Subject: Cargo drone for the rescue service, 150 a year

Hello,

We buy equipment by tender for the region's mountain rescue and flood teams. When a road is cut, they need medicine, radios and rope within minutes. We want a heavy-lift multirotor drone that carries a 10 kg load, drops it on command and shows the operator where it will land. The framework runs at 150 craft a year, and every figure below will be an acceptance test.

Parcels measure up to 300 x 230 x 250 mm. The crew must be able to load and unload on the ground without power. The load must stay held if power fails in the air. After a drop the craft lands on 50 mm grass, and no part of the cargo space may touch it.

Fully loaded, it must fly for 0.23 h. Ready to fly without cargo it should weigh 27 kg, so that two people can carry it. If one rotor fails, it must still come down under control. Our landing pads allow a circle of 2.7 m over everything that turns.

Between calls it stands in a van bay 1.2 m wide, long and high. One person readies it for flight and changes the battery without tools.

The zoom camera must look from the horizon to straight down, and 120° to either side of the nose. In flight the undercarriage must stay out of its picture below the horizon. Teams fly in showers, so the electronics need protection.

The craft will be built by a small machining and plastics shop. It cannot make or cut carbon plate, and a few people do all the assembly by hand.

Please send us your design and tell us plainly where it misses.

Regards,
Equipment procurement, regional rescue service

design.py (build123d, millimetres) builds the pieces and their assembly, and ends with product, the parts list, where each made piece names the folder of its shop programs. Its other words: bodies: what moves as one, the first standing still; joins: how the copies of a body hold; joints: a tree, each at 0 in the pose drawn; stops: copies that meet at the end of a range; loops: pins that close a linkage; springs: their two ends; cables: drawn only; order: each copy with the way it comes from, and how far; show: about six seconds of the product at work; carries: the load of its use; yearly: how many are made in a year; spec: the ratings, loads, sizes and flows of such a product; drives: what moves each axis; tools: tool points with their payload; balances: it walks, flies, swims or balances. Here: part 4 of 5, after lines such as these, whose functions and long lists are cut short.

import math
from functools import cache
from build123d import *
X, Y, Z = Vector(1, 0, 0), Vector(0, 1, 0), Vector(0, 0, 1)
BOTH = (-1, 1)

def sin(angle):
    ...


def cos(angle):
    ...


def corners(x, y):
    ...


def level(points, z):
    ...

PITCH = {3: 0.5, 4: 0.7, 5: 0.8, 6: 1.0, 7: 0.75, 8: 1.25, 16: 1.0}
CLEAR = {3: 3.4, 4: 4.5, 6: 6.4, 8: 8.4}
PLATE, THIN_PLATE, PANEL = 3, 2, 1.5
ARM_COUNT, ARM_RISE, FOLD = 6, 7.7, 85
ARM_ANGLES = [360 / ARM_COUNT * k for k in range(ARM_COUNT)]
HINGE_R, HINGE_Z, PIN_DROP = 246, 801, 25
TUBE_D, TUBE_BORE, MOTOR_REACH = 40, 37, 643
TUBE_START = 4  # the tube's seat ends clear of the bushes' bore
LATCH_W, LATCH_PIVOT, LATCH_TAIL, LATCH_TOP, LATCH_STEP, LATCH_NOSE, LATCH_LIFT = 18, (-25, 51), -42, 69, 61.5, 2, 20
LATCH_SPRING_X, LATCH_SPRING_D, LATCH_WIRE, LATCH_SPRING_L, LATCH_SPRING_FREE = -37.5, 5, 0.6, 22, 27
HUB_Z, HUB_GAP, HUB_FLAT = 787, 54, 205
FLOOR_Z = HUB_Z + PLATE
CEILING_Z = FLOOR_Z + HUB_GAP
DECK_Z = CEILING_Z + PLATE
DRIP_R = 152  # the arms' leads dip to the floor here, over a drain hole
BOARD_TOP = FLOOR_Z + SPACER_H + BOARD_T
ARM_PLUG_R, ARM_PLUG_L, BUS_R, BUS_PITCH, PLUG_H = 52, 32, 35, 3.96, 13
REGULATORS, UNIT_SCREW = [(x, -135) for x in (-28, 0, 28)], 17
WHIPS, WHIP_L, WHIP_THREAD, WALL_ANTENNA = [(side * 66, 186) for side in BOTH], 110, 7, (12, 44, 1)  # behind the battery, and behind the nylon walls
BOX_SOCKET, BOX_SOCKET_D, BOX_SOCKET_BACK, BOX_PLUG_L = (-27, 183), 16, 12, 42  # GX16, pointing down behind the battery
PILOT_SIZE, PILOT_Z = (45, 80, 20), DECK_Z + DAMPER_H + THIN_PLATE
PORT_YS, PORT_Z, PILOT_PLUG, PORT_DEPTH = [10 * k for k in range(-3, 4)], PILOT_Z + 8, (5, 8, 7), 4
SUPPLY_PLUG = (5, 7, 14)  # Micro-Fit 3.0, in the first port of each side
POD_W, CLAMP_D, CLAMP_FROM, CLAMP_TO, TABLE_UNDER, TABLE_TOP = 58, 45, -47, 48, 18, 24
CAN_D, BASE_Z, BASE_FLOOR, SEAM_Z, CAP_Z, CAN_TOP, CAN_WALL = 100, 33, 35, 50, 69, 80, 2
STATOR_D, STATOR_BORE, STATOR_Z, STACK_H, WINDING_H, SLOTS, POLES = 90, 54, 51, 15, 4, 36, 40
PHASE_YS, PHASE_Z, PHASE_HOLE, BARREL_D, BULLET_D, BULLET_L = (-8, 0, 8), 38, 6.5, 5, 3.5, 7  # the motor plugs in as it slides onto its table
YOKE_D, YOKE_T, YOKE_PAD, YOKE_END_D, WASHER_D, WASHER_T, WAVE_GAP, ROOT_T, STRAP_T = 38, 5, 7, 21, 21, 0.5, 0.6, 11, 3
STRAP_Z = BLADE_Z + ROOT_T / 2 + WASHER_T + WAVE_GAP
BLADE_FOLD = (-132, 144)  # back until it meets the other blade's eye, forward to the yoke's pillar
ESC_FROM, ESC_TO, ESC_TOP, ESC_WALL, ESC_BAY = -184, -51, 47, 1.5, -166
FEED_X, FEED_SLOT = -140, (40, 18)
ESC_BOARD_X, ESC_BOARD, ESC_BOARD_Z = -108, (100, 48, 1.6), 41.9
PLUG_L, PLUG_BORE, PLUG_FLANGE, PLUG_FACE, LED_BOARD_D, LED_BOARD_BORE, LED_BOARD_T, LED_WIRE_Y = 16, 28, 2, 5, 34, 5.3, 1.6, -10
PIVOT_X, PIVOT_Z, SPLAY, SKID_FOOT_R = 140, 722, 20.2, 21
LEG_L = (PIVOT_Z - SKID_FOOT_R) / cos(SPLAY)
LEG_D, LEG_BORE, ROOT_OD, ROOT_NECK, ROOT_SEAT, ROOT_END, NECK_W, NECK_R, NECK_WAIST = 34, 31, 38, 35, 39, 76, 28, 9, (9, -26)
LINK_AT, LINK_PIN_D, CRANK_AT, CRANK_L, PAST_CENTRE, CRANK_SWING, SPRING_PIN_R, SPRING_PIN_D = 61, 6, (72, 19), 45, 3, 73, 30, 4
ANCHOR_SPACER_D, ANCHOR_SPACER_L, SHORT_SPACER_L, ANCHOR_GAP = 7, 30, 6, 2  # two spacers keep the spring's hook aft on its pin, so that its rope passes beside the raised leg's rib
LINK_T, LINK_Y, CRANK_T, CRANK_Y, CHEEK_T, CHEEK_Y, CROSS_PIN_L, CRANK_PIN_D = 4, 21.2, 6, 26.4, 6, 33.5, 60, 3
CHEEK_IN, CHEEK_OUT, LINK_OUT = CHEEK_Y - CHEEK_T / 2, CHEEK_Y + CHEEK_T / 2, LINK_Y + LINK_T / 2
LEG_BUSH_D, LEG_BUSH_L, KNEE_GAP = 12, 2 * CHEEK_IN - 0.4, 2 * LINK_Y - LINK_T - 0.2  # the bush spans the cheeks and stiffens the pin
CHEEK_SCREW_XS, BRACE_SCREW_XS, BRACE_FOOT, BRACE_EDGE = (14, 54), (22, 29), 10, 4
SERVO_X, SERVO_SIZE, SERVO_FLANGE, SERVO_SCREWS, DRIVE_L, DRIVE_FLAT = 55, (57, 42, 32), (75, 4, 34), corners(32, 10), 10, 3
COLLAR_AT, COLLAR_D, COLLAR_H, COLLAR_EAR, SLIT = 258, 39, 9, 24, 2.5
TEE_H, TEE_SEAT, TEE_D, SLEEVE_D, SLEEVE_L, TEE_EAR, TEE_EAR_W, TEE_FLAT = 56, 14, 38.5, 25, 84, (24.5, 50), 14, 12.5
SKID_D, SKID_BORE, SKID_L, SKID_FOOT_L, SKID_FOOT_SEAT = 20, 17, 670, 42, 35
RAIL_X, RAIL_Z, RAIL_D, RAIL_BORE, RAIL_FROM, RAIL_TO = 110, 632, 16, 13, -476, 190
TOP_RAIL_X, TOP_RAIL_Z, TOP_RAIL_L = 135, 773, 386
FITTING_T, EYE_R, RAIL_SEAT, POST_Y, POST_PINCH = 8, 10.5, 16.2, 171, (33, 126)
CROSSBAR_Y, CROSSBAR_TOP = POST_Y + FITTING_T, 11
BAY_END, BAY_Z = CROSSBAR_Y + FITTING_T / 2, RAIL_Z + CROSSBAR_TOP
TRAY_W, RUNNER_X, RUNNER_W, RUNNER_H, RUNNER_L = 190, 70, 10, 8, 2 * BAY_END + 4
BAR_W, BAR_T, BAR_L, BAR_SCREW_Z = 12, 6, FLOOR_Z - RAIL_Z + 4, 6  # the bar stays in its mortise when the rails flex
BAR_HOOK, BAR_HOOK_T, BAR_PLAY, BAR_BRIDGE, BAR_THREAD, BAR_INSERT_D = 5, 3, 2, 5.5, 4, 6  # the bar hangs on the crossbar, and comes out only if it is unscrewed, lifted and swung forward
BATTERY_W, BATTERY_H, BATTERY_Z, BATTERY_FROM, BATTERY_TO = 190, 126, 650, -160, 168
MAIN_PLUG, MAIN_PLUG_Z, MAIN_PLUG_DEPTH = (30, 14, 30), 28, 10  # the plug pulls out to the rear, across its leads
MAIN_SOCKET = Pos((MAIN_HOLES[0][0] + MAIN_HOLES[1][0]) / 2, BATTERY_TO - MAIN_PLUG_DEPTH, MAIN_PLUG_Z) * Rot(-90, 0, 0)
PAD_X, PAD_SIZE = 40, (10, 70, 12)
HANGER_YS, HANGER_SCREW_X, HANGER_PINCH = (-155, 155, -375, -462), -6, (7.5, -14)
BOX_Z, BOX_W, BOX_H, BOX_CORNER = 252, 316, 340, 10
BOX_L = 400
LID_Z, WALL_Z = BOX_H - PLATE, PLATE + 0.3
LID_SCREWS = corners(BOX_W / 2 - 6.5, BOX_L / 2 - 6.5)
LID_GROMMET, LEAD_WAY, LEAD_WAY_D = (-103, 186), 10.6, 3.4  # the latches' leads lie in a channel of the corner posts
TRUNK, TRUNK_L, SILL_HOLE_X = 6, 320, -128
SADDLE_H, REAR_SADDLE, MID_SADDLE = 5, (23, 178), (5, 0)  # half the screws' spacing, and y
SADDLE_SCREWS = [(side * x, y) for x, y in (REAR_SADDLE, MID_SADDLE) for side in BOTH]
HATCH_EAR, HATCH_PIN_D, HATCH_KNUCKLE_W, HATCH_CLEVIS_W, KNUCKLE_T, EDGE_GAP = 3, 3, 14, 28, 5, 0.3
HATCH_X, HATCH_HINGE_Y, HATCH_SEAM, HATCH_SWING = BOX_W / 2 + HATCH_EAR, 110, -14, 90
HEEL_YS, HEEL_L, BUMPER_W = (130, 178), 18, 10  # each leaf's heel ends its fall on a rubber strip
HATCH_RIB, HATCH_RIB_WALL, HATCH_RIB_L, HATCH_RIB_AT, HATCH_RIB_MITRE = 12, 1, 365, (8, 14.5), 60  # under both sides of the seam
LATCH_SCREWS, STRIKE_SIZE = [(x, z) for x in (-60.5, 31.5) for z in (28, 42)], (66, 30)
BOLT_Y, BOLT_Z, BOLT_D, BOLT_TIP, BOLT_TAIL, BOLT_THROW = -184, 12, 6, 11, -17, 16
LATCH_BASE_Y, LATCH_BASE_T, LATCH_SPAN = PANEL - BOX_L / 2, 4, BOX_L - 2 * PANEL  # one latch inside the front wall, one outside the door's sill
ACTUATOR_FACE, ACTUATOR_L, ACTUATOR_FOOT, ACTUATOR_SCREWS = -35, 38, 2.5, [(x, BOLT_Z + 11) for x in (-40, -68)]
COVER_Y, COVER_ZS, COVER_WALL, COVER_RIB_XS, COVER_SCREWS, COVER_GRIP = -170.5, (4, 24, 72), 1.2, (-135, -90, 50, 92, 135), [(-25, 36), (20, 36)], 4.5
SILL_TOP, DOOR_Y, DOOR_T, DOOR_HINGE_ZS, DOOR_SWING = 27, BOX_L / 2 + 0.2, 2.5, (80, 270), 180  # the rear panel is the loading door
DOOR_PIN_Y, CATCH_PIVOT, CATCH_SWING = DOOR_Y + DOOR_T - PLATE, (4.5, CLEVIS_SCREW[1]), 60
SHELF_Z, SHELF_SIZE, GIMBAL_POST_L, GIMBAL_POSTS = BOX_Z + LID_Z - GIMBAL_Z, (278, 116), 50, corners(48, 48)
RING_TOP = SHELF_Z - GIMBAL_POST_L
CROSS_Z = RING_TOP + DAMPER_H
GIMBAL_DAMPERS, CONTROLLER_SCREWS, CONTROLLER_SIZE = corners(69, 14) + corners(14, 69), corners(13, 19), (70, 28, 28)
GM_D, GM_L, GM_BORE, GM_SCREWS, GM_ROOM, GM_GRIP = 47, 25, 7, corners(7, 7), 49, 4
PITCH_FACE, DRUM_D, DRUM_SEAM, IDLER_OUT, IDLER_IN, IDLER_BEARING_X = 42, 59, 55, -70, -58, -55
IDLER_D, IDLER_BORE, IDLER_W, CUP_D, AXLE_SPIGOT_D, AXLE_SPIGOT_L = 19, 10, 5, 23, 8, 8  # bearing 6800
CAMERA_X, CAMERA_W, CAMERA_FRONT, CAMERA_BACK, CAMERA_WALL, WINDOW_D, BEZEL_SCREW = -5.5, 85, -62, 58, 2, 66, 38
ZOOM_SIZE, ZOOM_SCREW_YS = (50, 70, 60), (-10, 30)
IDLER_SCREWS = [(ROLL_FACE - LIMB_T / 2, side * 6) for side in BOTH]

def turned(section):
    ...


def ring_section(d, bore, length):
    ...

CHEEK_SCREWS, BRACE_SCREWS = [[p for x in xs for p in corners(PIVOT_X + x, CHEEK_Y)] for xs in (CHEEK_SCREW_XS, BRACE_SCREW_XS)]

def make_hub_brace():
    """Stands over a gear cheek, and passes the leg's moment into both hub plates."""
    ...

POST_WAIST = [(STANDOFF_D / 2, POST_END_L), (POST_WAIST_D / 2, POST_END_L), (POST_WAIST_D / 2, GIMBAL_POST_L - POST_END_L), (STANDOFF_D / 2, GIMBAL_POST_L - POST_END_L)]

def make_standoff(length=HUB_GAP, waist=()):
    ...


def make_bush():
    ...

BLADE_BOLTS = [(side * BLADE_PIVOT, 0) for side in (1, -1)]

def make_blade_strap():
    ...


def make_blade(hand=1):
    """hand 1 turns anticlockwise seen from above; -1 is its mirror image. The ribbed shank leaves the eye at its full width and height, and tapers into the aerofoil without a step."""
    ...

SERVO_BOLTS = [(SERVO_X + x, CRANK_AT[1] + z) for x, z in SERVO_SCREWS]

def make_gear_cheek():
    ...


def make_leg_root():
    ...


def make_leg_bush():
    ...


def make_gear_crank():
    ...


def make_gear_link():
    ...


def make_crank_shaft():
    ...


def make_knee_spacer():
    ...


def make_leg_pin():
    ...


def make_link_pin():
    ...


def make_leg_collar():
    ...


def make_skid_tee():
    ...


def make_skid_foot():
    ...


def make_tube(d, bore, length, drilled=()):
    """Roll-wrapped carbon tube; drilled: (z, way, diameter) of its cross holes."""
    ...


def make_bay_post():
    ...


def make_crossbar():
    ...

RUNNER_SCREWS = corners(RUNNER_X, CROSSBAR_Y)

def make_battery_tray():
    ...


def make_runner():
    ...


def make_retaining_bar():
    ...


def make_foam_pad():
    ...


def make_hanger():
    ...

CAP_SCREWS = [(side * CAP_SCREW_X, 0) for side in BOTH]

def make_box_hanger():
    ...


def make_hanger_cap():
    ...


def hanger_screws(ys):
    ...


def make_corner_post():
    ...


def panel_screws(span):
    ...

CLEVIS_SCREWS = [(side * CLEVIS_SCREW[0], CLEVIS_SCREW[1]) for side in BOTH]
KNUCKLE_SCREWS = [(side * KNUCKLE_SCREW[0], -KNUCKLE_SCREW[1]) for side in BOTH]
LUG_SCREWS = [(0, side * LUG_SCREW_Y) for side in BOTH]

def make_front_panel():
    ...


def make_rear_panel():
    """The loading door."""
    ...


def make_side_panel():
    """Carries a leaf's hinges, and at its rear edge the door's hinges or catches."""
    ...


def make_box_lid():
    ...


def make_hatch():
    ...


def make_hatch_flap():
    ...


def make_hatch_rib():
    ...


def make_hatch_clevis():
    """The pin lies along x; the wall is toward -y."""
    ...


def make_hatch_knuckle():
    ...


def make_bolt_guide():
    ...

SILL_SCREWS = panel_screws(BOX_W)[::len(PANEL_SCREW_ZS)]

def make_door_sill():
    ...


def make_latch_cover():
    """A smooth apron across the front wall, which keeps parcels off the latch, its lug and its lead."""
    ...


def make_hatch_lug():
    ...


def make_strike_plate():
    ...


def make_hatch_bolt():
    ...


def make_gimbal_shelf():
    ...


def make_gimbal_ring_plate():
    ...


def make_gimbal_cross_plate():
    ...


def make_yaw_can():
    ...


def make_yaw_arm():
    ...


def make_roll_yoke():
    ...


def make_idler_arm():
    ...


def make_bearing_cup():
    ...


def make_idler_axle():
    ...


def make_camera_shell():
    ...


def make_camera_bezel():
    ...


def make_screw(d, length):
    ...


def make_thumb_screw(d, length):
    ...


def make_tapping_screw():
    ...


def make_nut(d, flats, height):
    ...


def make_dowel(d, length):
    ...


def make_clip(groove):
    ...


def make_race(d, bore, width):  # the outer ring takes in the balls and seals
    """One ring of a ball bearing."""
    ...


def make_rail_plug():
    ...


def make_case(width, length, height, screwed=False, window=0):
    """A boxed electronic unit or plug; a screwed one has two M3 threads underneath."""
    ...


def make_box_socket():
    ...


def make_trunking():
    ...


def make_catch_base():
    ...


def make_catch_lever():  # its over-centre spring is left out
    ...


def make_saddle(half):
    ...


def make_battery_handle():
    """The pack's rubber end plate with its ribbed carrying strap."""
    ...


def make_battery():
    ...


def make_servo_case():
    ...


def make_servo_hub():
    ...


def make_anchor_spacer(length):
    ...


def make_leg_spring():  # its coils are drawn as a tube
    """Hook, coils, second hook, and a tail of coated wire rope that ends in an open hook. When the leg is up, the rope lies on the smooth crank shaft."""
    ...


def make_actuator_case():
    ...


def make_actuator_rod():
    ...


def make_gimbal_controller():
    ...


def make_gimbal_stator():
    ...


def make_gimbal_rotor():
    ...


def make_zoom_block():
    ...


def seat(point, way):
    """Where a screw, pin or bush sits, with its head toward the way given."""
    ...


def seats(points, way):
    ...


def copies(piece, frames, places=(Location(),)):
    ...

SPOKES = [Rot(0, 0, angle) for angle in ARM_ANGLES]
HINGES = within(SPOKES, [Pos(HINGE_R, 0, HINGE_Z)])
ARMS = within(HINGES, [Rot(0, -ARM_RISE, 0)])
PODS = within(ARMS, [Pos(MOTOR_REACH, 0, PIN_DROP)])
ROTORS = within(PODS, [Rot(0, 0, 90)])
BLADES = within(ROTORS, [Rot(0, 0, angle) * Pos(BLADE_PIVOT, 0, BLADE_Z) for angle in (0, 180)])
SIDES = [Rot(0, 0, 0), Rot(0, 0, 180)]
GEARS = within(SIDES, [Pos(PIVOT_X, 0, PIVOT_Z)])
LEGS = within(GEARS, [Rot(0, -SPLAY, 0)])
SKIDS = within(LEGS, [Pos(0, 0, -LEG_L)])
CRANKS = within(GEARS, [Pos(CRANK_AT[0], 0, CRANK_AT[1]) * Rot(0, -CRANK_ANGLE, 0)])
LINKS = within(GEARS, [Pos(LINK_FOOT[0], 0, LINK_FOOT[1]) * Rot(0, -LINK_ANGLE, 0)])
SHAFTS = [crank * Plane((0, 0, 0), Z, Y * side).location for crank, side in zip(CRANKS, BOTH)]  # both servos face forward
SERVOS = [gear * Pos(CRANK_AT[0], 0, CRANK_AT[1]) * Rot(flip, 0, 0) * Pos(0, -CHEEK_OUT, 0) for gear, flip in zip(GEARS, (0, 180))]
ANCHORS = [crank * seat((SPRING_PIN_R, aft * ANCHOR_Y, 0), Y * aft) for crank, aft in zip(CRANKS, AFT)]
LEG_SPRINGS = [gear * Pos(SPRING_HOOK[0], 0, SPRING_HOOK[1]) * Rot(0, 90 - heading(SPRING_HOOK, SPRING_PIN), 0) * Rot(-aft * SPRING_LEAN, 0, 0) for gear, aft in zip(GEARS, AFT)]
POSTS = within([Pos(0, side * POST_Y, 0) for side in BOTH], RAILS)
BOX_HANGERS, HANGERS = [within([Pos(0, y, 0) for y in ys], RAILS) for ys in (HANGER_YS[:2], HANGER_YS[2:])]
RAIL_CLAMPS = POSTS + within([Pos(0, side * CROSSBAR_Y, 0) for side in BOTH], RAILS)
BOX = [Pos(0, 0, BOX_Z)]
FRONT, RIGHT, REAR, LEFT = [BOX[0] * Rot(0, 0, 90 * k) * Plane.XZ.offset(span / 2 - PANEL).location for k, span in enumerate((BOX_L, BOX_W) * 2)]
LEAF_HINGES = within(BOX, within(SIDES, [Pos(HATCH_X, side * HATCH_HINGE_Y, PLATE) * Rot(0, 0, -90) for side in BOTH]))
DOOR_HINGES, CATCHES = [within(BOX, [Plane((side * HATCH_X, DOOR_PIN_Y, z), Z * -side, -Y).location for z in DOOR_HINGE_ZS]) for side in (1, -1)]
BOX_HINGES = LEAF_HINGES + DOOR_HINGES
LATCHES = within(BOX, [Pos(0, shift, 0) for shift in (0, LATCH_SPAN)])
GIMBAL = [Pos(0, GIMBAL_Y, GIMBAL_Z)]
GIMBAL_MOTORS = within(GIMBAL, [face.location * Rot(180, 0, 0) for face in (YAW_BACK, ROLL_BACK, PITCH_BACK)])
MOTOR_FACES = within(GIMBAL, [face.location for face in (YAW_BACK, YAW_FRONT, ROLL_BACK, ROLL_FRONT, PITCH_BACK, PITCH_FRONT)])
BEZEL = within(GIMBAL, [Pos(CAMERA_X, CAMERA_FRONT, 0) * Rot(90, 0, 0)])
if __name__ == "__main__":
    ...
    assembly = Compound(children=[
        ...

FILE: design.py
        *copies(make_blade(-1), [place for k, place in enumerate(BLADES) if k % 4 > 1]),  # Blade CW
        *copies(make_blade_strap(), ROTORS, [Pos(0, 0, STRAP_Z)]),  # Blade strap
        *copies(make_screw(6, 16), ROTORS, seats(level(BLADE_BOLTS, STRAP_Z + STRAP_T), Z)),  # Blade bolt

        *copies(make_gear_cheek(), GEARS, [Pos(0, side * CHEEK_Y, 0) for side in BOTH]),  # Gear cheek
        *copies(make_hub_brace(), GEARS, [Pos(0, side * CHEEK_Y, FLOOR_Z - PIVOT_Z) for side in BOTH]),  # Hub brace
        *copies(make_screw(3, 20), seats(level(CHEEK_SCREWS, FLOOR_Z + BRACE_FOOT), Z)),  # Cheek screw
        *copies(make_screw(3, 10), seats(level(BRACE_SCREWS, DECK_Z), Z)),  # Brace screw
        *copies(make_bush(), CRANKS, [seat(Y * side * CHEEK_IN, Y * -side) for side in BOTH]),  # Flanged bush
        *copies(make_servo_case(), SERVOS),  # Retract servo
        *copies(make_servo_hub(), SHAFTS, [Pos(0, 0, CHEEK_OUT)]),  # Retract servo hub
        *copies(make_screw(3, 10), SERVOS, seats([(x - CRANK_AT[0], -SERVO_FLANGE[1], z - CRANK_AT[1]) for x, z in SERVO_BOLTS], -Y)),  # Servo screw
        *copies(make_crank_shaft(), SHAFTS),  # Crank shaft
        *copies(make_gear_crank(), CRANKS, [Pos(0, side * CRANK_Y, 0) for side in BOTH]),  # Gear crank
        *copies(make_dowel(CRANK_PIN_D, 16), CRANKS, [Pos(0, side * CRANK_Y, -8) for side in BOTH]),  # Crank pin
        *copies(make_dowel(LINK_PIN_D, CROSS_PIN_L), CRANKS, [seat((CRANK_L, -CROSS_PIN_L / 2, 0), Y)]),  # Knee pin
        *copies(make_dowel(SPRING_PIN_D, CROSS_PIN_L), CRANKS, [seat((SPRING_PIN_R, -CROSS_PIN_L / 2, 0), Y)]),  # Anchor pin
        *copies(make_anchor_spacer(ANCHOR_SPACER_L), ANCHORS, [seat(Z * -ANCHOR_GAP / 2, -Z)]),  # Anchor spacer
        *copies(make_anchor_spacer(SHORT_SPACER_L), ANCHORS, [seat(Z * ANCHOR_GAP / 2, Z)]),  # Short anchor spacer
        *copies(make_knee_spacer(), CRANKS, [seat((CRANK_L, -KNEE_GAP / 2, 0), Y)]),  # Knee spacer
        *copies(make_gear_link(), LINKS, [Pos(0, side * LINK_Y, 0) for side in BOTH]),  # Gear link
        *copies(make_leg_root(), LEGS),  # Leg root
        *copies(make_leg_bush(), LEGS, [seat(Y * LEG_BUSH_L / 2, -Y)]),  # Leg bush
        *copies(make_leg_pin(), GEARS, [seat(Y * -CHEEK_OUT, -Y)]),  # Leg pin
        *copies(make_clip(6), GEARS, [Pos(0, CHEEK_OUT + 0.1, 0) * Rot(-90, 0, 0)]),  # Leg clip
        *copies(make_link_pin(), LEGS, [seat((0, -LINK_OUT, -LINK_AT), -Y)]),  # Link pin
        *copies(make_clip(5), LEGS, [Pos(0, LINK_OUT + 0.1, -LINK_AT) * Rot(-90, 0, 0)]),  # Link clip
        *copies(make_tube(LEG_D, LEG_BORE, LEG_L - TEE_SEAT - ROOT_SEAT, [(LEG_L - TEE_SEAT - LINK_AT, Y, LINK_PIN_D)]), SKIDS, [Pos(0, 0, TEE_SEAT)]),  # Leg tube
        *copies(make_leg_collar(), LEGS, [Pos(0, 0, -COLLAR_AT)]),  # Leg collar
        *copies(make_screw(3, 12), LEGS, [seat((-COLLAR_EAR, -6, -COLLAR_AT), -Y)]),  # Collar screw
        *copies(make_leg_spring(), LEG_SPRINGS),  # Leg spring
        *copies(make_skid_tee(), SKIDS),  # Skid tee
        *copies(make_screw(3, 20), SKIDS, [seat((TEE_EAR[0], -TEE_EAR_W / 2, TEE_EAR[1]), -Y)]),  # Tee screw
        *copies(make_screw(3, 30), SKIDS, [seat(X * TEE_FLAT, X)]),  # Skid screw
        *copies(make_nut(3, 5.5, 4), SKIDS, [seat((TEE_EAR[0], TEE_EAR_W / 2, TEE_EAR[1]), Y), seat(X * -TEE_FLAT, -X)]),  # Tee nut
        *copies(make_tube(SKID_D, SKID_BORE, SKID_L, [(SKID_L / 2, X, CLEAR[3])]), SKIDS, [Pos(0, SKID_L / 2, 0) * Rot(90, 0, 0)]),  # Skid tube
        *copies(make_skid_foot(), SKIDS, [seat(Y * side * (SKID_L / 2 - SKID_FOOT_SEAT), Y * side) for side in BOTH]),  # Skid foot

        *copies(make_tube(RAIL_D, RAIL_BORE, TOP_RAIL_L), [seat((side * TOP_RAIL_X, -TOP_RAIL_L / 2, TOP_RAIL_Z), Y) for side in (1, -1)]),  # Upper rail
        *copies(make_tube(RAIL_D, RAIL_BORE, RAIL_TO - RAIL_FROM), [seat((side * RAIL_X, RAIL_FROM, RAIL_Z), Y) for side in (1, -1)]),  # Payload rail
        *copies(make_rail_plug(), [seat((side * x, y, z), Y * y) for x, z, ends in ((TOP_RAIL_X, TOP_RAIL_Z, (-TOP_RAIL_L / 2, TOP_RAIL_L / 2)), (RAIL_X, RAIL_Z, (RAIL_FROM, RAIL_TO))) for y in ends for side in (1, -1)]),  # Rail plug
        *copies(make_bay_post(), POSTS),  # Bay post
        *copies(make_screw(3, 16), POSTS, [seat((POST_PINCH[0], 0, POST_PINCH[1]), X)]),  # Post screw
        *copies(make_crossbar(), SIDES, [Pos(0, -CROSSBAR_Y, RAIL_Z)]),  # Crossbar
        *copies(make_screw(3, 16), RAIL_CLAMPS, [seat((HANGER_PINCH[0], 0, HANGER_PINCH[1]), X)]),  # Rail screw
        *copies(turned(ring_section(BAR_INSERT_D, BAR_THREAD, FITTING_T)), SIDES, [seat((0, -BAY_END, RAIL_Z + BAR_SCREW_Z), Y)]),  # Bar insert
        Pos(0, 0, BAY_Z) * make_battery_tray(),  # Battery tray-1
        *copies(make_runner(), [Pos(side * RUNNER_X, 0, BAY_Z + THIN_PLATE) for side in (1, -1)]),  # Runner
        *copies(make_screw(3, 12), seats(level(RUNNER_SCREWS, BAY_Z + THIN_PLATE + RUNNER_H / 2), Z)),  # Runner screw
        *copies(make_retaining_bar(), SIDES, [Pos(0, -BAY_END - BAR_T / 2, RAIL_Z)]),  # Retaining bar
        *copies(make_thumb_screw(BAR_THREAD, 12), SIDES, [seat((0, -BAY_END - BAR_T, RAIL_Z + BAR_SCREW_Z), -Y)]),  # Bar screw
        *copies(make_foam_pad(), SIDES, [Pos(PAD_X, 0, HUB_Z - PAD_SIZE[2])]),  # Foam pad
        Pos(0, 0, BATTERY_Z) * make_battery(),  # Battery-1
        Pos(0, 0, BATTERY_Z) * make_battery_handle(),  # Battery handle-1
        Pos(0, 0, BATTERY_Z) * MAIN_SOCKET * make_case(*MAIN_PLUG),  # Main plug-1
        *copies(make_hanger(), HANGERS),  # Hanger
        *copies(make_screw(3, 16), HANGERS, [seat((HANGER_PINCH[0], 0, HANGER_PINCH[1]), X)]),  # Hanger pinch screw
        *copies(make_box_hanger(), BOX_HANGERS),  # Box hanger
        *copies(make_hanger_cap(), BOX_HANGERS),  # Hanger cap
        *copies(make_screw(3, 20), BOX_HANGERS, seats(level(CAP_SCREWS, CROSSBAR_TOP), Z)),  # Cap screw
        *copies(make_screw(4, 12), BOX, seats(level(hanger_screws(HANGER_YS), LID_Z), -Z)),  # Hanger screw

        *copies(make_box_lid(), BOX, [Pos(0, 0, LID_Z)]),  # Box lid
        *copies(make_corner_post(), BOX, [Pos(*p) * Rot(0, 0, 90 * k) for k, p in enumerate(corners(BOX_W / 2, BOX_L / 2))]),  # Corner post
        *copies(make_screw(4, 12), BOX, seats(level(LID_SCREWS, BOX_H), Z)),  # Lid screw
        FRONT * make_front_panel(),  # Front panel-1
        REAR * Pos(0, 0, DOOR_Y + LATCH_BASE_Y) * make_rear_panel(),  # Rear panel-1
        *copies(make_side_panel(), [RIGHT, Pos(PANEL - BOX_W, 0, 0) * RIGHT]),  # Side panel
        *copies(make_screw(3, 5), [wall * Pos(*p, PANEL) for wall, span in ((FRONT, BOX_W), (RIGHT, BOX_L), (LEFT, BOX_L)) for p in panel_screws(span)]),  # Panel screw
        seat((*BOX_SOCKET, HUB_Z), -Z) * make_box_socket(),  # Box socket-1
        Pos(*BOX_SOCKET, FLOOR_Z) * make_nut(BOX_SOCKET_D, 19, 3),  # Socket nut-1
        *copies(make_trunking(), BOX, [Pos(LEAD_WAY - BOX_W / 2, 0, LID_Z - TRUNK / 2)]),  # Trunking
        *copies(make_saddle(REAR_SADDLE[0]), BOX, [Pos(0, REAR_SADDLE[1], BOX_H)]),  # Rear saddle
        *copies(make_saddle(MID_SADDLE[0]), BOX, [Pos(0, MID_SADDLE[1], BOX_H)]),  # Middle saddle
        *copies(make_screw(3, 14), BOX, seats(level(SADDLE_SCREWS, BOX_H + SADDLE_H), Z)),  # Saddle screw

        *copies(make_nut(3, 5.5, 4), BOX, seats(level(SADDLE_SCREWS, LID_Z), -Z)),  # Saddle nut
        *copies(make_hatch(), BOX),  # Hatch
        *copies(make_hatch_flap(), BOX, [Pos(0, 0, PLATE) * Rot(0, 180, 0)]),  # Hatch flap
        *copies(make_hatch_rib(), BOX, [Pos(HATCH_SEAM + side * HATCH_RIB_AT[0], HATCH_RIB_AT[1], -HATCH_RIB / 2) for side in (1, -1)]),  # Hatch rib
        *copies(make_case(BUMPER_W, HEEL_YS[1] - HEEL_YS[0], HATCH_EAR), BOX, [Plane((side * BOX_W / 2, sum(HEEL_YS) / 2, PLATE + HEEL_L - BUMPER_W / 2), Z, X * side).location for side in (1, -1)]),  # Hatch bumper
        *copies(make_hatch_clevis(), BOX_HINGES),  # Hatch clevis
        *copies(make_screw(3, 6), BOX_HINGES + CATCHES, seats([(x, -HATCH_EAR - PANEL, z) for x, z in CLEVIS_SCREWS], -Y)),  # Clevis screw
        *copies(make_hatch_knuckle(), BOX_HINGES),  # Hatch knuckle
        *copies(make_screw(3, 8), LEAF_HINGES, seats(level(KNUCKLE_SCREWS, 0), Z)),  # Knuckle screw
        *copies(make_screw(3, 8), DOOR_HINGES, seats(level(KNUCKLE_SCREWS, DOOR_T - PLATE), Z)),  # Door screw
        *copies(make_dowel(HATCH_PIN_D, HATCH_CLEVIS_W), BOX_HINGES, [seat(X * -HATCH_CLEVIS_W / 2, X)]),  # Hatch pin
        *copies(make_catch_base(), CATCHES),  # Door catch
        *copies(make_catch_lever(), CATCHES),  # Door catch lever
        *copies(make_hatch_lug(), LATCHES, [Pos(0, BOLT_Y, 0)]),  # Hatch lug
        *copies(make_strike_plate(), LATCHES, [Pos(0, BOLT_Y, -PANEL)]),  # Strike plate
        *copies(make_screw(3, 10), LATCHES, seats([(x, BOLT_Y + y, -PANEL) for x, y in LUG_SCREWS], -Z)),  # Lug screw
        *copies(make_bolt_guide(), BOX),  # Bolt guide
        *copies(make_screw(3, 5), [FRONT], seats(level(LATCH_SCREWS, PANEL), Z)),  # Guide screw
        *copies(make_latch_cover(), BOX),  # Latch cover
        *copies(make_screw(3, 8), BOX, seats([(x, LATCH_BASE_Y + LATCH_BASE_T + COVER_GRIP, z) for x, z in COVER_SCREWS], Y)),  # Cover screw
        *copies(make_door_sill(), LATCHES[1:]),  # Door sill
        *copies(turned(ring_section(PHASE_HOLE, BARREL_D, 4)), LATCHES[1:], [seat((SILL_HOLE_X, LATCH_BASE_Y, BOLT_Z), Y)]),  # Lead grommet
        *copies(make_screw(3, 8), [REAR], seats(level(SILL_SCREWS, LATCH_BASE_T), Z)),  # Sill screw
        *copies(make_actuator_case(), LATCHES),  # Release actuator
        *copies(make_actuator_rod(), LATCHES, [seat((BOLT_TAIL, BOLT_Y, BOLT_Z), X)]),  # Release actuator rod
        *copies(make_screw(3, 6), LATCHES, seats([(x, LATCH_BASE_Y + LATCH_BASE_T + ACTUATOR_FOOT, z) for x, z in ACTUATOR_SCREWS], Y)),  # Actuator screw
        *copies(make_hatch_bolt(), LATCHES, [seat((BOLT_TAIL, BOLT_Y, BOLT_Z), X)]),  # Hatch bolt

        *copies(make_gimbal_shelf(), GIMBAL, [Pos(0, 0, SHELF_Z)]),  # Gimbal shelf
        *copies(make_standoff(GIMBAL_POST_L, POST_WAIST), GIMBAL, seats(level(GIMBAL_POSTS, RING_TOP), Z)),  # Gimbal standoff
        *copies(make_screw(3, 10), GIMBAL, seats(level(GIMBAL_POSTS, RING_TOP - PLATE), -Z) + seats(level(GIMBAL_POSTS, SHELF_Z + PLATE), Z)),  # Shelf screw
        *copies(make_gimbal_ring_plate(), GIMBAL, [Pos(0, 0, RING_TOP - PLATE)]),  # Gimbal ring plate
        *copies(make_gimbal_cross_plate(), GIMBAL, [Pos(0, 0, CROSS_Z)]),  # Gimbal cross plate
        *copies(make_gimbal_controller(), GIMBAL, [Pos(0, 0, CROSS_Z + THIN_PLATE)]),  # Gimbal controller
        *copies(make_tapping_screw(), GIMBAL, seats(level(CONTROLLER_SCREWS, CROSS_Z + THIN_PLATE + 2), Z)),  # Can screw
        *copies(make_yaw_can(), GIMBAL),  # Yaw can
        *copies(make_gimbal_stator(), GIMBAL_MOTORS),  # Gimbal stator
        *copies(make_gimbal_rotor(), GIMBAL_MOTORS),  # Gimbal rotor
        *copies(make_screw(3, 8), MOTOR_FACES, seats(level(GM_SCREWS, GM_GRIP), Z)),  # Gimbal screw
        *copies(make_yaw_arm(), GIMBAL),  # Yaw arm
        *copies(make_roll_yoke(), GIMBAL),  # Roll yoke
        *copies(make_idler_arm(), GIMBAL),  # Idler arm
        *copies(make_tapping_screw(), GIMBAL, seats([(IDLER_IN - GM_GRIP, y, z) for y, z in IDLER_SCREWS], -X)),  # Idler screw
        *copies(make_bearing_cup(), GIMBAL, [seat(X * IDLER_IN, X)]),  # Bearing cup
        *copies(make_idler_axle(), GIMBAL, [seat(X * IDLER_BEARING_X, X)]),  # Idler axle
        *copies(make_race(IDLER_D, 13, IDLER_W), GIMBAL, [seat(X * IDLER_BEARING_X, X)]),  # Idler bearing outer
        *copies(make_race(12.9, IDLER_BORE, IDLER_W), GIMBAL, [seat(X * IDLER_BEARING_X, X)]),  # Idler bearing inner
        *copies(make_camera_shell(), GIMBAL),  # Camera shell
        *copies(make_zoom_block(), GIMBAL, [Pos(CAMERA_X, 0, 0)]),  # Zoom camera
        *copies(make_screw(3, 8), GIMBAL, seats([(CAMERA_X, y, -ZOOM_SIZE[2] / 2 - GM_GRIP) for y in ZOOM_SCREW_YS], -Z)),  # Camera screw
        *copies(make_camera_bezel(), BEZEL),  # Camera bezel
        *copies(make_tapping_screw(), BEZEL, seats(level(corners(BEZEL_SCREW, BEZEL_SCREW), PLATE), Z)),  # Bezel screw
    ])


# ================= Pieces
ANODISED, CARBON, NYLON, STEEL, RUBBER = "#1b1b1d anodised", "#29292b plastic", "#232325 plastic", "blackened steel", "black rubber"
AL, AL_HARD, STAINLESS = "aluminium 6061-T6", "aluminium 7075-T6", "stainless steel 303"
LAMINATE = "phenolic laminate"


def made(material, finish, *names):
    return {name: {"folder": name.lower().replace(" ", "_"), "material": material, "finish": finish} for name in names}


def standard(size, *names):
    return {name: {"bought": size, "finish": STEEL} for name in names}


def unit(what, grams, finish=NYLON, **more):
    return {"bought": what, "grams": grams, "finish": finish, **more}


def carbon_tube(d, bore, length):
    return unit(f"roll-wrapped carbon fibre tube {d} x {bore} x {length:.0f}", round(math.pi / 4 * (d * d - bore * bore) * length * 0.00155), CARBON, material="carbon fibre")


def threads(points, d, start, end, male=False):
    return [{"male": male, "d": d, "pitch": PITCH[d], "from": [x, y, start], "to": [x, y, end]} for x, y in points]


UNIT_THREADS = threads([(0, side * UNIT_SCREW) for side in BOTH], 3, 0, 7)
MOTOR = "frameless outrunner motor 9015, 36 slots, 40 magnets, 100 rpm/V, 52 V, 30 A rated, 48 A peak"
BATTERY = "lithium battery pack, 14 cells, 51.8 V 30 Ah, with protection board, fuse and thermistor"
SERVO = "retract servo, self-locking worm gear, CAN, 12 V 2 A, 6 N m, 8 mm D-bore"
ACTUATOR = "micro linear actuator, self-locking screw, CAN, 12 V 0.3 A, 45 N, 16 mm stroke"
CATCH = "over-centre toggle catch with hook, stainless, 300 N"
GIMBAL_MOTOR = "gimbal motor 4108, hollow shaft, two bearings, 14-bit encoder, 12 V 1 A"
pieces = {
    **made(LAMINATE, CARBON, "Lower plate", "Upper plate", "Pilot tray", "Battery tray", "Box lid", "Front panel", "Rear panel", "Side panel", "Hatch", "Hatch flap", "Gimbal shelf", "Gimbal ring plate", "Gimbal cross plate"),
    **made(AL_HARD, ANODISED, "Hinge block", "Arm socket", "Arm latch", "Rotor cap", "Blade yoke", "Blade strap", "Gear cheek", "Gear crank", "Gear link", "Leg root", "Hub brace"),
    **made(AL, ANODISED, "Hub standoff", "Gimbal standoff", "Mast foot", "Mast dish", "Pod clamp", "Controller case", "Controller band", "Light plug", "Light cap", "Stator carrier",
           "Knee spacer", "Leg collar", "Bay post", "Crossbar", "Retaining bar", "Hanger", "Box hanger", "Hanger cap", "Corner post",
           "Hatch rib", "Hatch clevis", "Hatch knuckle", "Hatch lug", "Bolt guide", "Door sill", "Camera bezel", "Bearing cup", "Idler axle"),
    **made("aluminium 5052-H32", ANODISED, "Controller floor", "Strike plate"),
    **made(STAINLESS, "stainless steel", "Rotor shaft"),
    **made(STAINLESS, "dark grey paint", "Hatch bolt"),  # coated with PTFE, so that it draws under the cargo's weight
    **made("alloy steel 42CrMo4", STEEL, "Hinge pin", "Leg pin", "Link pin", "Crank shaft"),  # bar bought quenched and tempered
    **made("phosphor bronze", "bronze", "Flanged bush", "Leg bush"),
    **made("stainless steel 304", "stainless steel", "Latch spring"),
    **made("stainless steel 304", "#1b1b1d paint", "Mast"),
    **made("aluminium A356", "#1b1b1d paint", "Skid tee"),
    **made("PA6-GF30", NYLON, "Hub wall", "Blade CCW", "Blade CW"),
    **made("PA12", NYLON, "Latch cover", "Yaw can", "Yaw arm", "Roll yoke", "Idler arm", "Camera shell"),
    **made("ASA", "white plastic", "Canopy"),
    **made("PC", "clear", "Lens"),
    **made("acetal (POM)", NYLON, "Runner"),
    **made("foam", RUBBER, "Canopy gasket", "Foam pad", "Block seal"),
    **made("rubber EPDM", RUBBER, "Skid foot"),
    **made("FR4", "green plastic", "Power board"),
    **made("FR4", "white plastic", "Light board"),
    # Machine screws without a lock nut, and the plain nuts, go in with thread locker; the blade bolts with its strong grade.
    # The hinge nuts take the strong grade too: each pin turns with its arm, and must carry its nut round on the washer.
    **standard("ISO7380 M3x5", "Panel screw", "Guide screw"),
    **standard("ISO7380 M3x6", "Clevis screw", "Actuator screw"),
    **standard("ISO7380 M3x8", "Unit screw", "Light screw", "Gimbal screw", "Camera screw", "Knuckle screw", "Door screw", "Cover screw", "Sill screw"),
    **standard("ISO7380 M3x10", "Standoff screw", "Brace screw", "Case screw", "Servo screw", "Lug screw", "Shelf screw"),
    **standard("ISO7380 M3x12", "Collar screw", "Runner screw"),
    **standard("ISO7380 M3x14", "Saddle screw"),
    **standard("ISO7380 M3x16", "Band screw", "Post screw", "Rail screw", "Hanger pinch screw"),
    **standard("ISO7380 M3x20", "Board screw", "Cheek screw", "Tee screw", "Cap screw"),
    **standard("ISO7380 M3x30", "Skid screw"),
    **standard("ISO7380 M4x10", "Block screw"),
    **standard("ISO7380 M4x12", "Yoke screw", "Hanger screw", "Lid screw"),
    **standard("ISO7380 M4x16", "Pod screw", "Motor screw"),
    **standard("ISO7380 M6x16", "Blade bolt"),
    **standard("TAPPING 2.9x13", "Can screw", "Idler screw", "Bezel screw"),
    **standard("ISO4026 M3x3", "Mast screw"),
    **standard("ISO10511 M3", "Board nut", "Tee nut", "Saddle nut"),
    **standard("ISO4035 M8", "Mast nut"),
    **standard("ISO2338 4x18", "Latch pin"),
    **standard("ISO2338 3x16", "Crank pin"),
    **standard("ISO7040 M6", "Hinge nut"),
    **standard("ISO2338 4x60", "Anchor pin"),
    **standard("ISO2338 3x28", "Hatch pin"),
    **standard("DIN6799 5", "Link clip"),
    **standard("DIN6799 6", "Leg clip"),
    **standard("DIN6799 9", "Shaft clip"),
    "Motor bearing outer": {"bought": "BEARING 6001"},
    "Motor bearing inner": {"bought": "BEARING 6001"},
    "Idler bearing outer": {"bought": "BEARING 6800"},
    "Idler bearing inner": {"bought": "BEARING 6800"},
    "Knee pin": unit("hardened dowel pin ISO 8734 6 x 60", 13, STEEL, material="bearing steel 100Cr6"),
    "Blade washer": unit("nylon shim washer 16.2 x 21 x 0.5", 0.1, material="PA6"),
    # Wave washers are drawn as the rings that they fill
    "Blade wave washer": unit("wave washer 16.2 x 21 x 0.3, 1.5 high when free, 50 N at 0.6", 0.3, STEEL, material="spring steel"),
    "Preload washer": unit("nested wave washer 12.3 x 16, five turns of 0.15, three waves, 2 high when free, 60 N at 1", 0.5, STEEL, material="spring steel"),
    "Hinge spring washer": unit("conical spring washer DIN 6796 M6, 2 high when free", 1.4, STEEL, material="spring steel"),
    "Anchor spacer": unit("nylon spacer 7 x 4.2 x 30", 0.8, material="PA6"),
    "Short anchor spacer": unit("nylon spacer 7 x 4.2 x 6", 0.2, material="PA6"),
    "Canopy screw": unit("knurled thumb screw DIN 464 M3x20, stainless", 4, "stainless steel", threads=threads([(0, 0)], 3, 0, -20, True)),
    "Bar screw": unit("knurled thumb screw DIN 464 M4x12, stainless, with nylon locking patch", 7, STEEL, threads=threads([(0, 0)], BAR_THREAD, 0, -12, True)),
    "Bar insert": unit("stainless threaded insert M4 in M6 x 8", 1, "stainless steel", threads=threads([(0, 0)], BAR_THREAD, 0, FITTING_T) + threads([(0, 0)], BAR_INSERT_D, 0, FITTING_T, True)),
    "Socket rivet": unit("blind rivet ISO 15977 4 x 8", 0.5, ANODISED, material="aluminium", set=True),
    "Board spacer": unit("nylon spacer 6 x 3.2 x 8", 0.2, material="PA6"),
    "Canopy spacer": unit("nylon spacer 6 x 3.2 x 6", 0.2, material="PA6"),
    "Grommet": unit("rubber grommet 8 x 12 x 3", 0.5, RUBBER, material="rubber EPDM"),
    "Lead grommet": unit("silicone sleeve grommet 5 x 6.5 x 4", 0.06, RUBBER, material="silicone"),
    "Feed grommet": unit("oval rubber grommet 40 x 18", 1, RUBBER, material="rubber EPDM"),
    "Vent membrane": unit("self-adhesive waterproof vent membrane 64 x 46", 0.5, RUBBER, material="fabric"),
    "Damper": unit("silicone damping ball 18 x 14 with pull tail", 3, RUBBER, material="silicone"),
    "Rear saddle": unit("nylon cable saddle, holes 46 apart", 1.5, material="PA6"),
    "Middle saddle": unit("nylon cable saddle, holes 10 apart", 0.4, material="PA6"),
    "Trunking": unit("self-adhesive PVC cable trunking 6 x 6 x 320", 7, material="PVC"),
    "Hatch bumper": unit("self-adhesive rubber bumper strip 48 x 10 x 3", 1.6, RUBBER, material="rubber EPDM"),
    "Door catch": unit(CATCH, 6, STEEL, threads=[{"male": False, "d": 3, "pitch": PITCH[3], "from": [x, -HATCH_EAR, z], "to": [x, CATCH_PIVOT[0] - 3, z]} for x, z in CLEVIS_SCREWS]),
    "Door catch lever": unit(CATCH, 6, STEEL),
    "Rail plug": unit("rubber end plug for 16 mm tube", 2, RUBBER, material="rubber EPDM"),
    "Arm tube": carbon_tube(TUBE_D, TUBE_BORE, MOTOR_REACH + CLAMP_TO - TUBE_START),
    "Leg tube": carbon_tube(LEG_D, LEG_BORE, LEG_L - TEE_SEAT - ROOT_SEAT),
    "Skid tube": carbon_tube(SKID_D, SKID_BORE, SKID_L),
    "Upper rail": carbon_tube(RAIL_D, RAIL_BORE, TOP_RAIL_L),
    "Payload rail": carbon_tube(RAIL_D, RAIL_BORE, RAIL_TO - RAIL_FROM),
    "Stator": unit(MOTOR, 340, "copper"),
    "Magnet ring": unit(MOTOR, 150, "#1b1b1d paint"),
    "Speed controller": unit("potted speed controller board, 14 cells, 52 V, 40 A, 150 A for 3 s, isolated pulse input, 12 V output for the light", 70, "green plastic"),
    "Phase socket": unit("three-pole socket for 3.5 mm bullets, 60 A", 3),
    "Phase plug": unit("three-pole plug with 3.5 mm bullets, 60 A", 3),
    "Battery": unit(BATTERY, 8400, "#3a3a3c plastic"),
    "Battery handle": unit(BATTERY, 100, RUBBER),
    "Main plug": unit("anti-spark plug QS8, 300 A peak", 35),
    "Main terminal": unit("soldered power terminal M6, 13 x 13, 25 pins, with cable lug, 200 A steadily, 400 A for 10 s", 22, "brass"),
    "Terminal boot": unit("silicone insulating boot for an M6 lug", 2.5, RUBBER, material="silicone"),
    "Lead clamp": unit("nylon twin cable clamp for 8 mm leads, with M3 inserts", 8, material="PA6", threads=UNIT_THREADS),
    "Arm plug": unit("XT60PW socket with its keyed plug, 60 A", 8, "yellow plastic"),
    "Bus plug": unit("JST VH 4-pin header with its keyed, latching plug, 10 A", 2, "white plastic"),
    "Feed plug": unit("Mini-Fit Plus 4-pin header with its keyed, latching plug, 13 A", 3, "white plastic"),
    "Avionics plug": unit("Mini-Fit Jr. 2-pin header with its keyed, latching plug, 9 A", 2, "white plastic"),
    "Pilot plug": unit("JST GH keyed, latching plug", 0.2, "white plastic"),
    "Pilot feed plug": unit("Micro-Fit 3.0 2-pin keyed, latching plug, 5 A", 0.5),
    "Avionics regulator": unit("step-down regulator 60 V to 5 V 5 A", 25, threads=UNIT_THREADS),
    "Payload regulator": unit("step-down regulator 60 V to 12 V 15 A", 60, threads=UNIT_THREADS),
    "Radio": unit("radio link 2.4 GHz for control and HD video, Ethernet port, two antenna sockets, 5 V 5 W", 40, threads=UNIT_THREADS),
    "Whip antenna": unit("2.4 GHz dipole antenna with M7 x 0.75 bush and coaxial lead", 11, threads=threads([(0, 0)], WHIP_THREAD, 0, -8, True)),
    "Antenna nut": unit("panel nut M7 x 0.75", 0.6, STEEL, threads=threads([(0, 0)], WHIP_THREAD, 0, 1.8)),
    "Wall antenna": unit("2.4 GHz self-adhesive flat dipole antenna with coaxial lead", 1.5),
    "Current sensor": unit("Hall current sensor 300 A, 5 V", 40, threads=UNIT_THREADS),
    "Flight controller": unit("flight controller with two inertial units, barometer, six pulse outputs and CAN, 5 V 3 W", 75),
    "GNSS puck": unit("GNSS receiver with compass, 5 V 0.5 W", 50, "#a9a9ab plastic"),
    "Arming switch": unit("sealed push-button switch with M7 x 0.75 bush, 30 V 0.5 A", 4, threads=threads([(0, 0)], 7, -PLATE, 3, True)),
    "Switch nut": unit("panel nut M7 x 0.75", 0.6, STEEL, threads=threads([(0, 0)], 7, 0, 1.8)),
    "Box socket": unit("GX16 10-pin panel socket with its keyed plug, 5 A", 26, STEEL, threads=threads([(0, 0)], BOX_SOCKET_D, 0, -9, True)),
    "Socket nut": unit("panel nut M16 x 1", 2.5, STEEL, threads=threads([(0, 0)], BOX_SOCKET_D, 0, 3)),
    "Retract servo": unit(SERVO, 150),
    "Retract servo hub": unit(SERVO, 15, "steel"),
    "Leg spring": unit("stainless extension spring 8 x 1 with wire-rope tail and open hooks, 0.3 N/mm, stretched 30 mm as fitted", 10, "#4a4a4c paint", material="stainless steel 304"),
    "Release actuator": unit(ACTUATOR, 17),
    "Release actuator rod": unit(ACTUATOR, 4, "steel", threads=threads([(0, 0)], 4, 0, -9)),
    "Gimbal controller": unit("three-axis gimbal controller with motor drivers, 12 V 2 A", 50),
    "Gimbal stator": unit(GIMBAL_MOTOR, 60, ANODISED, threads=threads(GM_SCREWS, 3, 0, 5.5)),
    "Gimbal rotor": unit(GIMBAL_MOTOR, 40, ANODISED, threads=threads(GM_SCREWS, 3, GM_L, GM_L - 5.5)),
    "Zoom camera": unit("30x zoom camera block with sealed lens, inertial sensor and Ethernet video, 12 V 4 W", 240, "#141a28 plastic", threads=threads([(0, y) for y in ZOOM_SCREW_YS], 3, -ZOOM_SIZE[2] / 2, 6 - ZOOM_SIZE[2] / 2)),
}
pieces["Light plug"]["threads"] = threads([(0, 0)], 5, PLUG_FACE, 0)
pieces["Light cap"]["threads"] = threads([(0, 0)], 5, PLUG_FACE, -1, True)


# ================= Bodies, joints, cables and order of assembly
def some(name, count, lot=0):
    """The names of one lot of so many copies."""
    return [f"{name}-{lot * count + n + 1}" for n in range(count)]


def lots(lot, counts):
    return [copy for name, count in counts.items() for copy in some(name, count, lot)]


def point(frame, *at):
    return (frame * Pos(*at)).position


def way(frame, direction):
    return point(frame, *direction) - frame.position


def put(names, direction=None, travel=30, frame=Location()):
    step = {"put": [names] if isinstance(names, str) else names}
    return step if direction is None else {**step, "from": way(frame, direction), "travel": travel}


def group(name, *steps):
    return {"group": name, "steps": list(steps)}


def hinge(name, on, moves, frame, at, axis, **more):
    return {"name": name, "type": "hinge", "on": on, "moves": moves, "at": point(frame, *at), "axis": way(frame, axis), **more}


def along(body, frame, *points):
    return [(body, point(frame, *p)) for p in points]


def fixed(*points):
    return along("frame", Location(), *points)


def cable(d, colour, route):
    """A cable along straight runs, bent at each corner to a little over three diameters."""
    runs = [b - a for (_, a), (_, b) in zip(route, route[1:])]
    through = [[*route[0], runs[0].normalized()]]
    for (body, corner), before, after in zip(route[1:], runs, runs[1:]):
        reach = max(3.3 * d * math.tan(math.radians(before.get_angle(after)) / 2), 1)
        through += [[body, corner - before.normalized() * reach, before.normalized()], [body, corner + after.normalized() * reach, after.normalized()]]
    return {"d": d, "finish": f"{colour} rubber", "through": through + [[*route[-1], runs[-1].normalized()]]}


bodies, joins, joints, stops, loops, springs, drives, cables = {"frame": []}, [], [], [], [], [], [], []
arm_steps, latch_steps, blade_steps, gear_steps = [], [], [], []
PLUG_TOP, LOOM_Z, RISER_X = BOARD_TOP + PLUG_H, CEILING_Z - 12, 48


def to_pilot(side, port, z=LOOM_Z):
    """Up through the deck to one of the flight controller's plugs."""
    y, plug = PORT_YS[port], PILOT_PLUG if port else SUPPLY_PLUG
    return [(side * RISER_X, y, z), (side * RISER_X, y, PORT_Z), (side * (PILOT_SIZE[0] / 2 - PORT_DEPTH + plug[2]), y, PORT_Z)]

for k, (spoke, root, arm, pod, rotor) in enumerate(zip(SPOKES, HINGES, ARMS, PODS, ROTORS)):
    n, limb = k + 1, f"arm {k + 1}"
    outer, inner, bushes, rivets = [some(name, 2, k) for name in ("Motor bearing outer", "Motor bearing inner", "Flanged bush", "Socket rivet")]
    blades, washers = some("Blade CW" if k % 2 else "Blade CCW", 2, k // 2), some("Blade washer", 4, k)
    bodies[limb] = outer + bushes + rivets + lots(k, {
        "Arm socket": 1, "Arm tube": 1, "Pod clamp": 1, "Pod screw": 3, "Controller case": 1, "Speed controller": 1, "Controller floor": 1, "Controller band": 1, "Band screw": 2, "Case screw": 2,
        "Light plug": 1, "Light board": 1, "Lens": 1, "Light cap": 1, "Light screw": 2, "Stator carrier": 1, "Motor screw": 4, "Stator": 1, "Lead grommet": 3, "Feed grommet": 1, "Phase socket": 1, "Phase plug": 1})
    bodies[f"rotor {n}"] = inner + washers + lots(k, {"Magnet ring": 1, "Rotor cap": 1, "Rotor shaft": 1, "Shaft clip": 1, "Blade yoke": 1, "Yoke screw": 4, "Blade strap": 1, "Blade bolt": 2,
                                                      "Blade wave washer": 2, "Preload washer": 1})
    bodies[f"latch {n}"] = [f"Arm latch-{n}"]
    joins += [[f"{a}-{n}", f"{b}-{n}", how] for a, b, how in (
        ("Arm tube", "Arm socket", "glue"), ("Pod clamp", "Arm tube", "clamp"), ("Speed controller", "Controller case", "glue"), ("Controller floor", "Controller case", "glue"),
        ("Stator", "Stator carrier", "glue"), ("Magnet ring", "Rotor cap", "glue"), ("Rotor shaft", "Rotor cap", "press"), ("Latch pin", "Hinge block", "press"),
        ("Controller band", "Arm tube", "clamp"), ("Light board", "Light plug", "glue"), ("Lens", "Light plug", "glue"), ("Block seal", "Hinge block", "glue"), ("Phase plug", "Stator carrier", "glue"),
        ("Phase socket", "Speed controller", "glue"))]
    joins += [[copy, f"{host}-{n}", "press"] for host, guests in (("Arm socket", bushes), ("Stator carrier", outer)) for copy in guests]  # the shaft slides in the inner rings, which its clip and the wave washer press against their balls
    joins += [[rivet, f"Arm tube-{n}", "stake"] for rivet in rivets]  # blind rivets, upset inside the tube by their mandrels
    joints += [hinge(f"latch {n}", "frame", f"latch {n}", root, (LATCH_PIVOT[0], 0, LATCH_PIVOT[1]), -Y, range=[0, LATCH_LIFT]),
               hinge(f"fold {n}", "frame", limb, root, (0, 0, 0), Y, range=[0, FOLD], after={f"latch {n}": LATCH_LIFT}, holds_by=[f"Arm latch-{n}", f"Arm socket-{n}"]),
               hinge(f"rotor {n}", limb, f"rotor {n}", pod, (0, 0, SEAM_Z), Z)]
    for blade, letter, place, washer in zip(blades, "ab", BLADES[2 * k:], washers[::2]):
        bodies[f"blade {n}{letter}"] = [blade]
        joints.append(hinge(f"blade {n}{letter}", f"rotor {n}", f"blade {n}{letter}", place, (0, 0, 0), Z, range=sorted((-1) ** k * end for end in BLADE_FOLD), holds_by=[washer, blade]))
    stops += [{"joint": f"fold {n}", "at": end, "between": [f"Arm socket-{n}", f"Hinge block-{n}"]} for end in (0, FOLD)]
    stops += [{"joint": f"latch {n}", "at": end, "between": [f"Arm latch-{n}", other]} for end, other in ((0, f"Arm socket-{n}"), (LATCH_LIFT, "Upper plate-1"))]
    springs.append({"copy": f"Latch spring-{n}", "from": ["frame", point(root, LATCH_SPRING_X, 0, CEILING_Z - HINGE_Z)], "to": [f"latch {n}", point(root, LATCH_SPRING_X, 0, CEILING_Z - HINGE_Z + LATCH_SPRING_L)]})
    drives.append({"joint": f"rotor {n}", "by": [f"Stator-{n}", f"Magnet ring-{n}"], "rated": 2.8, "peak": 4.5, "speed": 3950 * 6, "brake": False})  # 67 N, the loaded hover, takes 2.25 N m at 2,770 rpm; the peak gives twice that thrust

    terminal = ESC_BOARD_X + 2
    for side, colour in zip(BOTH, ("black", "red")):  # the hump in the hub is the slack for the fold
        y = side * 4
        cables.append(cable(4, colour, along("frame", spoke, (ARM_PLUG_R + ARM_PLUG_L, y, BOARD_TOP + 4), (100, y, BOARD_TOP + 4), (122, y, CEILING_Z - 6), (DRIP_R, y, FLOOR_Z + 4), (180, y, HINGE_Z + 20), (205, y, HINGE_Z + 20))
                            + along(limb, arm, (15, y, PIN_DROP - 3)) + along(limb, pod, (FEED_X - 25, y, -3), (FEED_X + 10, y, 31), (terminal, y, 31))))
    throttle = to_pilot(1 if cos(ARM_ANGLES[k]) > 0 else -1, 3 + round(sin(ARM_ANGLES[k])), BOARD_TOP + 21)[::-1]
    cables.append(cable(2.5, "grey", fixed(*throttle) + along("frame", spoke, (95, 0, BOARD_TOP + 21), (122, 0, CEILING_Z - 10), (DRIP_R, 0, FLOOR_Z + 3), (180, 0, HINGE_Z + 15), (205, 0, HINGE_Z + 15))
                        + along(limb, arm, (15, 0, PIN_DROP - 7)) + along(limb, pod, (FEED_X - 29, 0, -7), (FEED_X + 14, 0, 36), (terminal, 0, 36))))
    cables.append(cable(2, "white", along(limb, pod, (terminal, 0, 29), (FEED_X + 13, 0, 29), (FEED_X + 13, 0, 0), (0, LED_WIRE_Y, 0), (CLAMP_TO + PLUG_FACE, LED_WIRE_Y, 0))))
    for y in PHASE_YS:
        cables += [cable(3, "black", along(limb, pod, (ESC_BOARD_X + ESC_BOARD[0] / 2 - 10, y, PHASE_Z), (ESC_TO - 10, y, PHASE_Z))),
                   cable(2, "black", along(limb, pod, (ESC_TO + 9, y, PHASE_Z), (-34.5, y, PHASE_Z), (-34.5, y, STATOR_Z - WINDING_H)))]

    arm_steps += [
        group(f"bell {n}", put(f"Rotor cap-{n}"), put(f"Rotor shaft-{n}", Z, 60, pod), put(f"Magnet ring-{n}", -Z, 50, pod)),  # then balanced to G6.3, with putty under the cap
        group(f"motor {n}", put(f"Stator carrier-{n}"), put([outer[0], inner[0]], Z, 20, pod), put([outer[1], inner[1]], -Z, 30, pod),
              {"put": [f"Phase plug-{n}"], "path": [way(pod, X * 11.5), way(pod, Z * 40)]}, put(f"Stator-{n}", Z, 30, pod), put(f"Preload washer-{n}", Z, 20, pod), put(f"@bell {n}", Z, 50, pod), put(f"Shaft clip-{n}", -X, 70, pod)),
        group(f"controller {n}", put(f"Controller case-{n}"), put(some("Lead grommet", 3, k), X, 25, pod), put(f"Speed controller-{n}", -Z, 40, pod),
              {"put": [f"Phase socket-{n}"], "path": [way(pod, X * -6), way(pod, Z * -40)]}, put(f"Controller floor-{n}", -Z, 20, pod), put(f"Feed grommet-{n}", -Z, 20, pod)),
        group(f"light {n}", put(f"Light plug-{n}"), *[put(f"{name}-{n}", X, 30, pod) for name in ("Light board", "Lens", "Light cap")]),
        group(limb, put(f"Arm socket-{n}"), *[put(bush, Y * side, 15, pod) for bush, side in zip(bushes, BOTH)], put(f"Arm tube-{n}", X, 70, pod),
              *[put(rivet, Y * side, 15, pod) for rivet, side in zip(rivets, BOTH)], put(f"Pod clamp-{n}", X, 110, pod), put(f"@light {n}", X, 30, pod),
              *[put(screw, Y * side, 15, pod) for screw, side in zip(some("Light screw", 2, k), BOTH)], put(some("Pod screw", 3, k), Y, 25, pod),
              put(f"@controller {n}", Z, 30, pod), put(some("Case screw", 2, k), -Z, 55, pod), put(f"Controller band-{n}", -Z, 50, pod), put(some("Band screw", 2, k), -Z, 45, pod),
              put(f"@motor {n}", X, 130, pod), put(some("Motor screw", 4, k), -Z, 17, pod)),
        put(f"@{limb}", X, 40, root), put(f"Hinge pin-{n}", -Y, 70, root), put(f"Hinge spring washer-{n}", Y, 15, root), put(f"Hinge nut-{n}", Y, 15, root)]  # the nut sets the brake, and its locker cures before the first fold
    latch_steps += [put(f"Latch spring-{n}", Z), put(f"Arm latch-{n}", Z), put(f"Latch pin-{n}", Y, 25, root)]
    blade_steps += [put(names, Z, 30, pod) for names in (f"Blade yoke-{n}", some("Yoke screw", 4, k), washers[::2], blades, washers[1::2],
                                                        some("Blade wave washer", 2, k), f"Blade strap-{n}", some("Blade bolt", 2, k))]  # blades in matched pairs; bolts to 6 N m
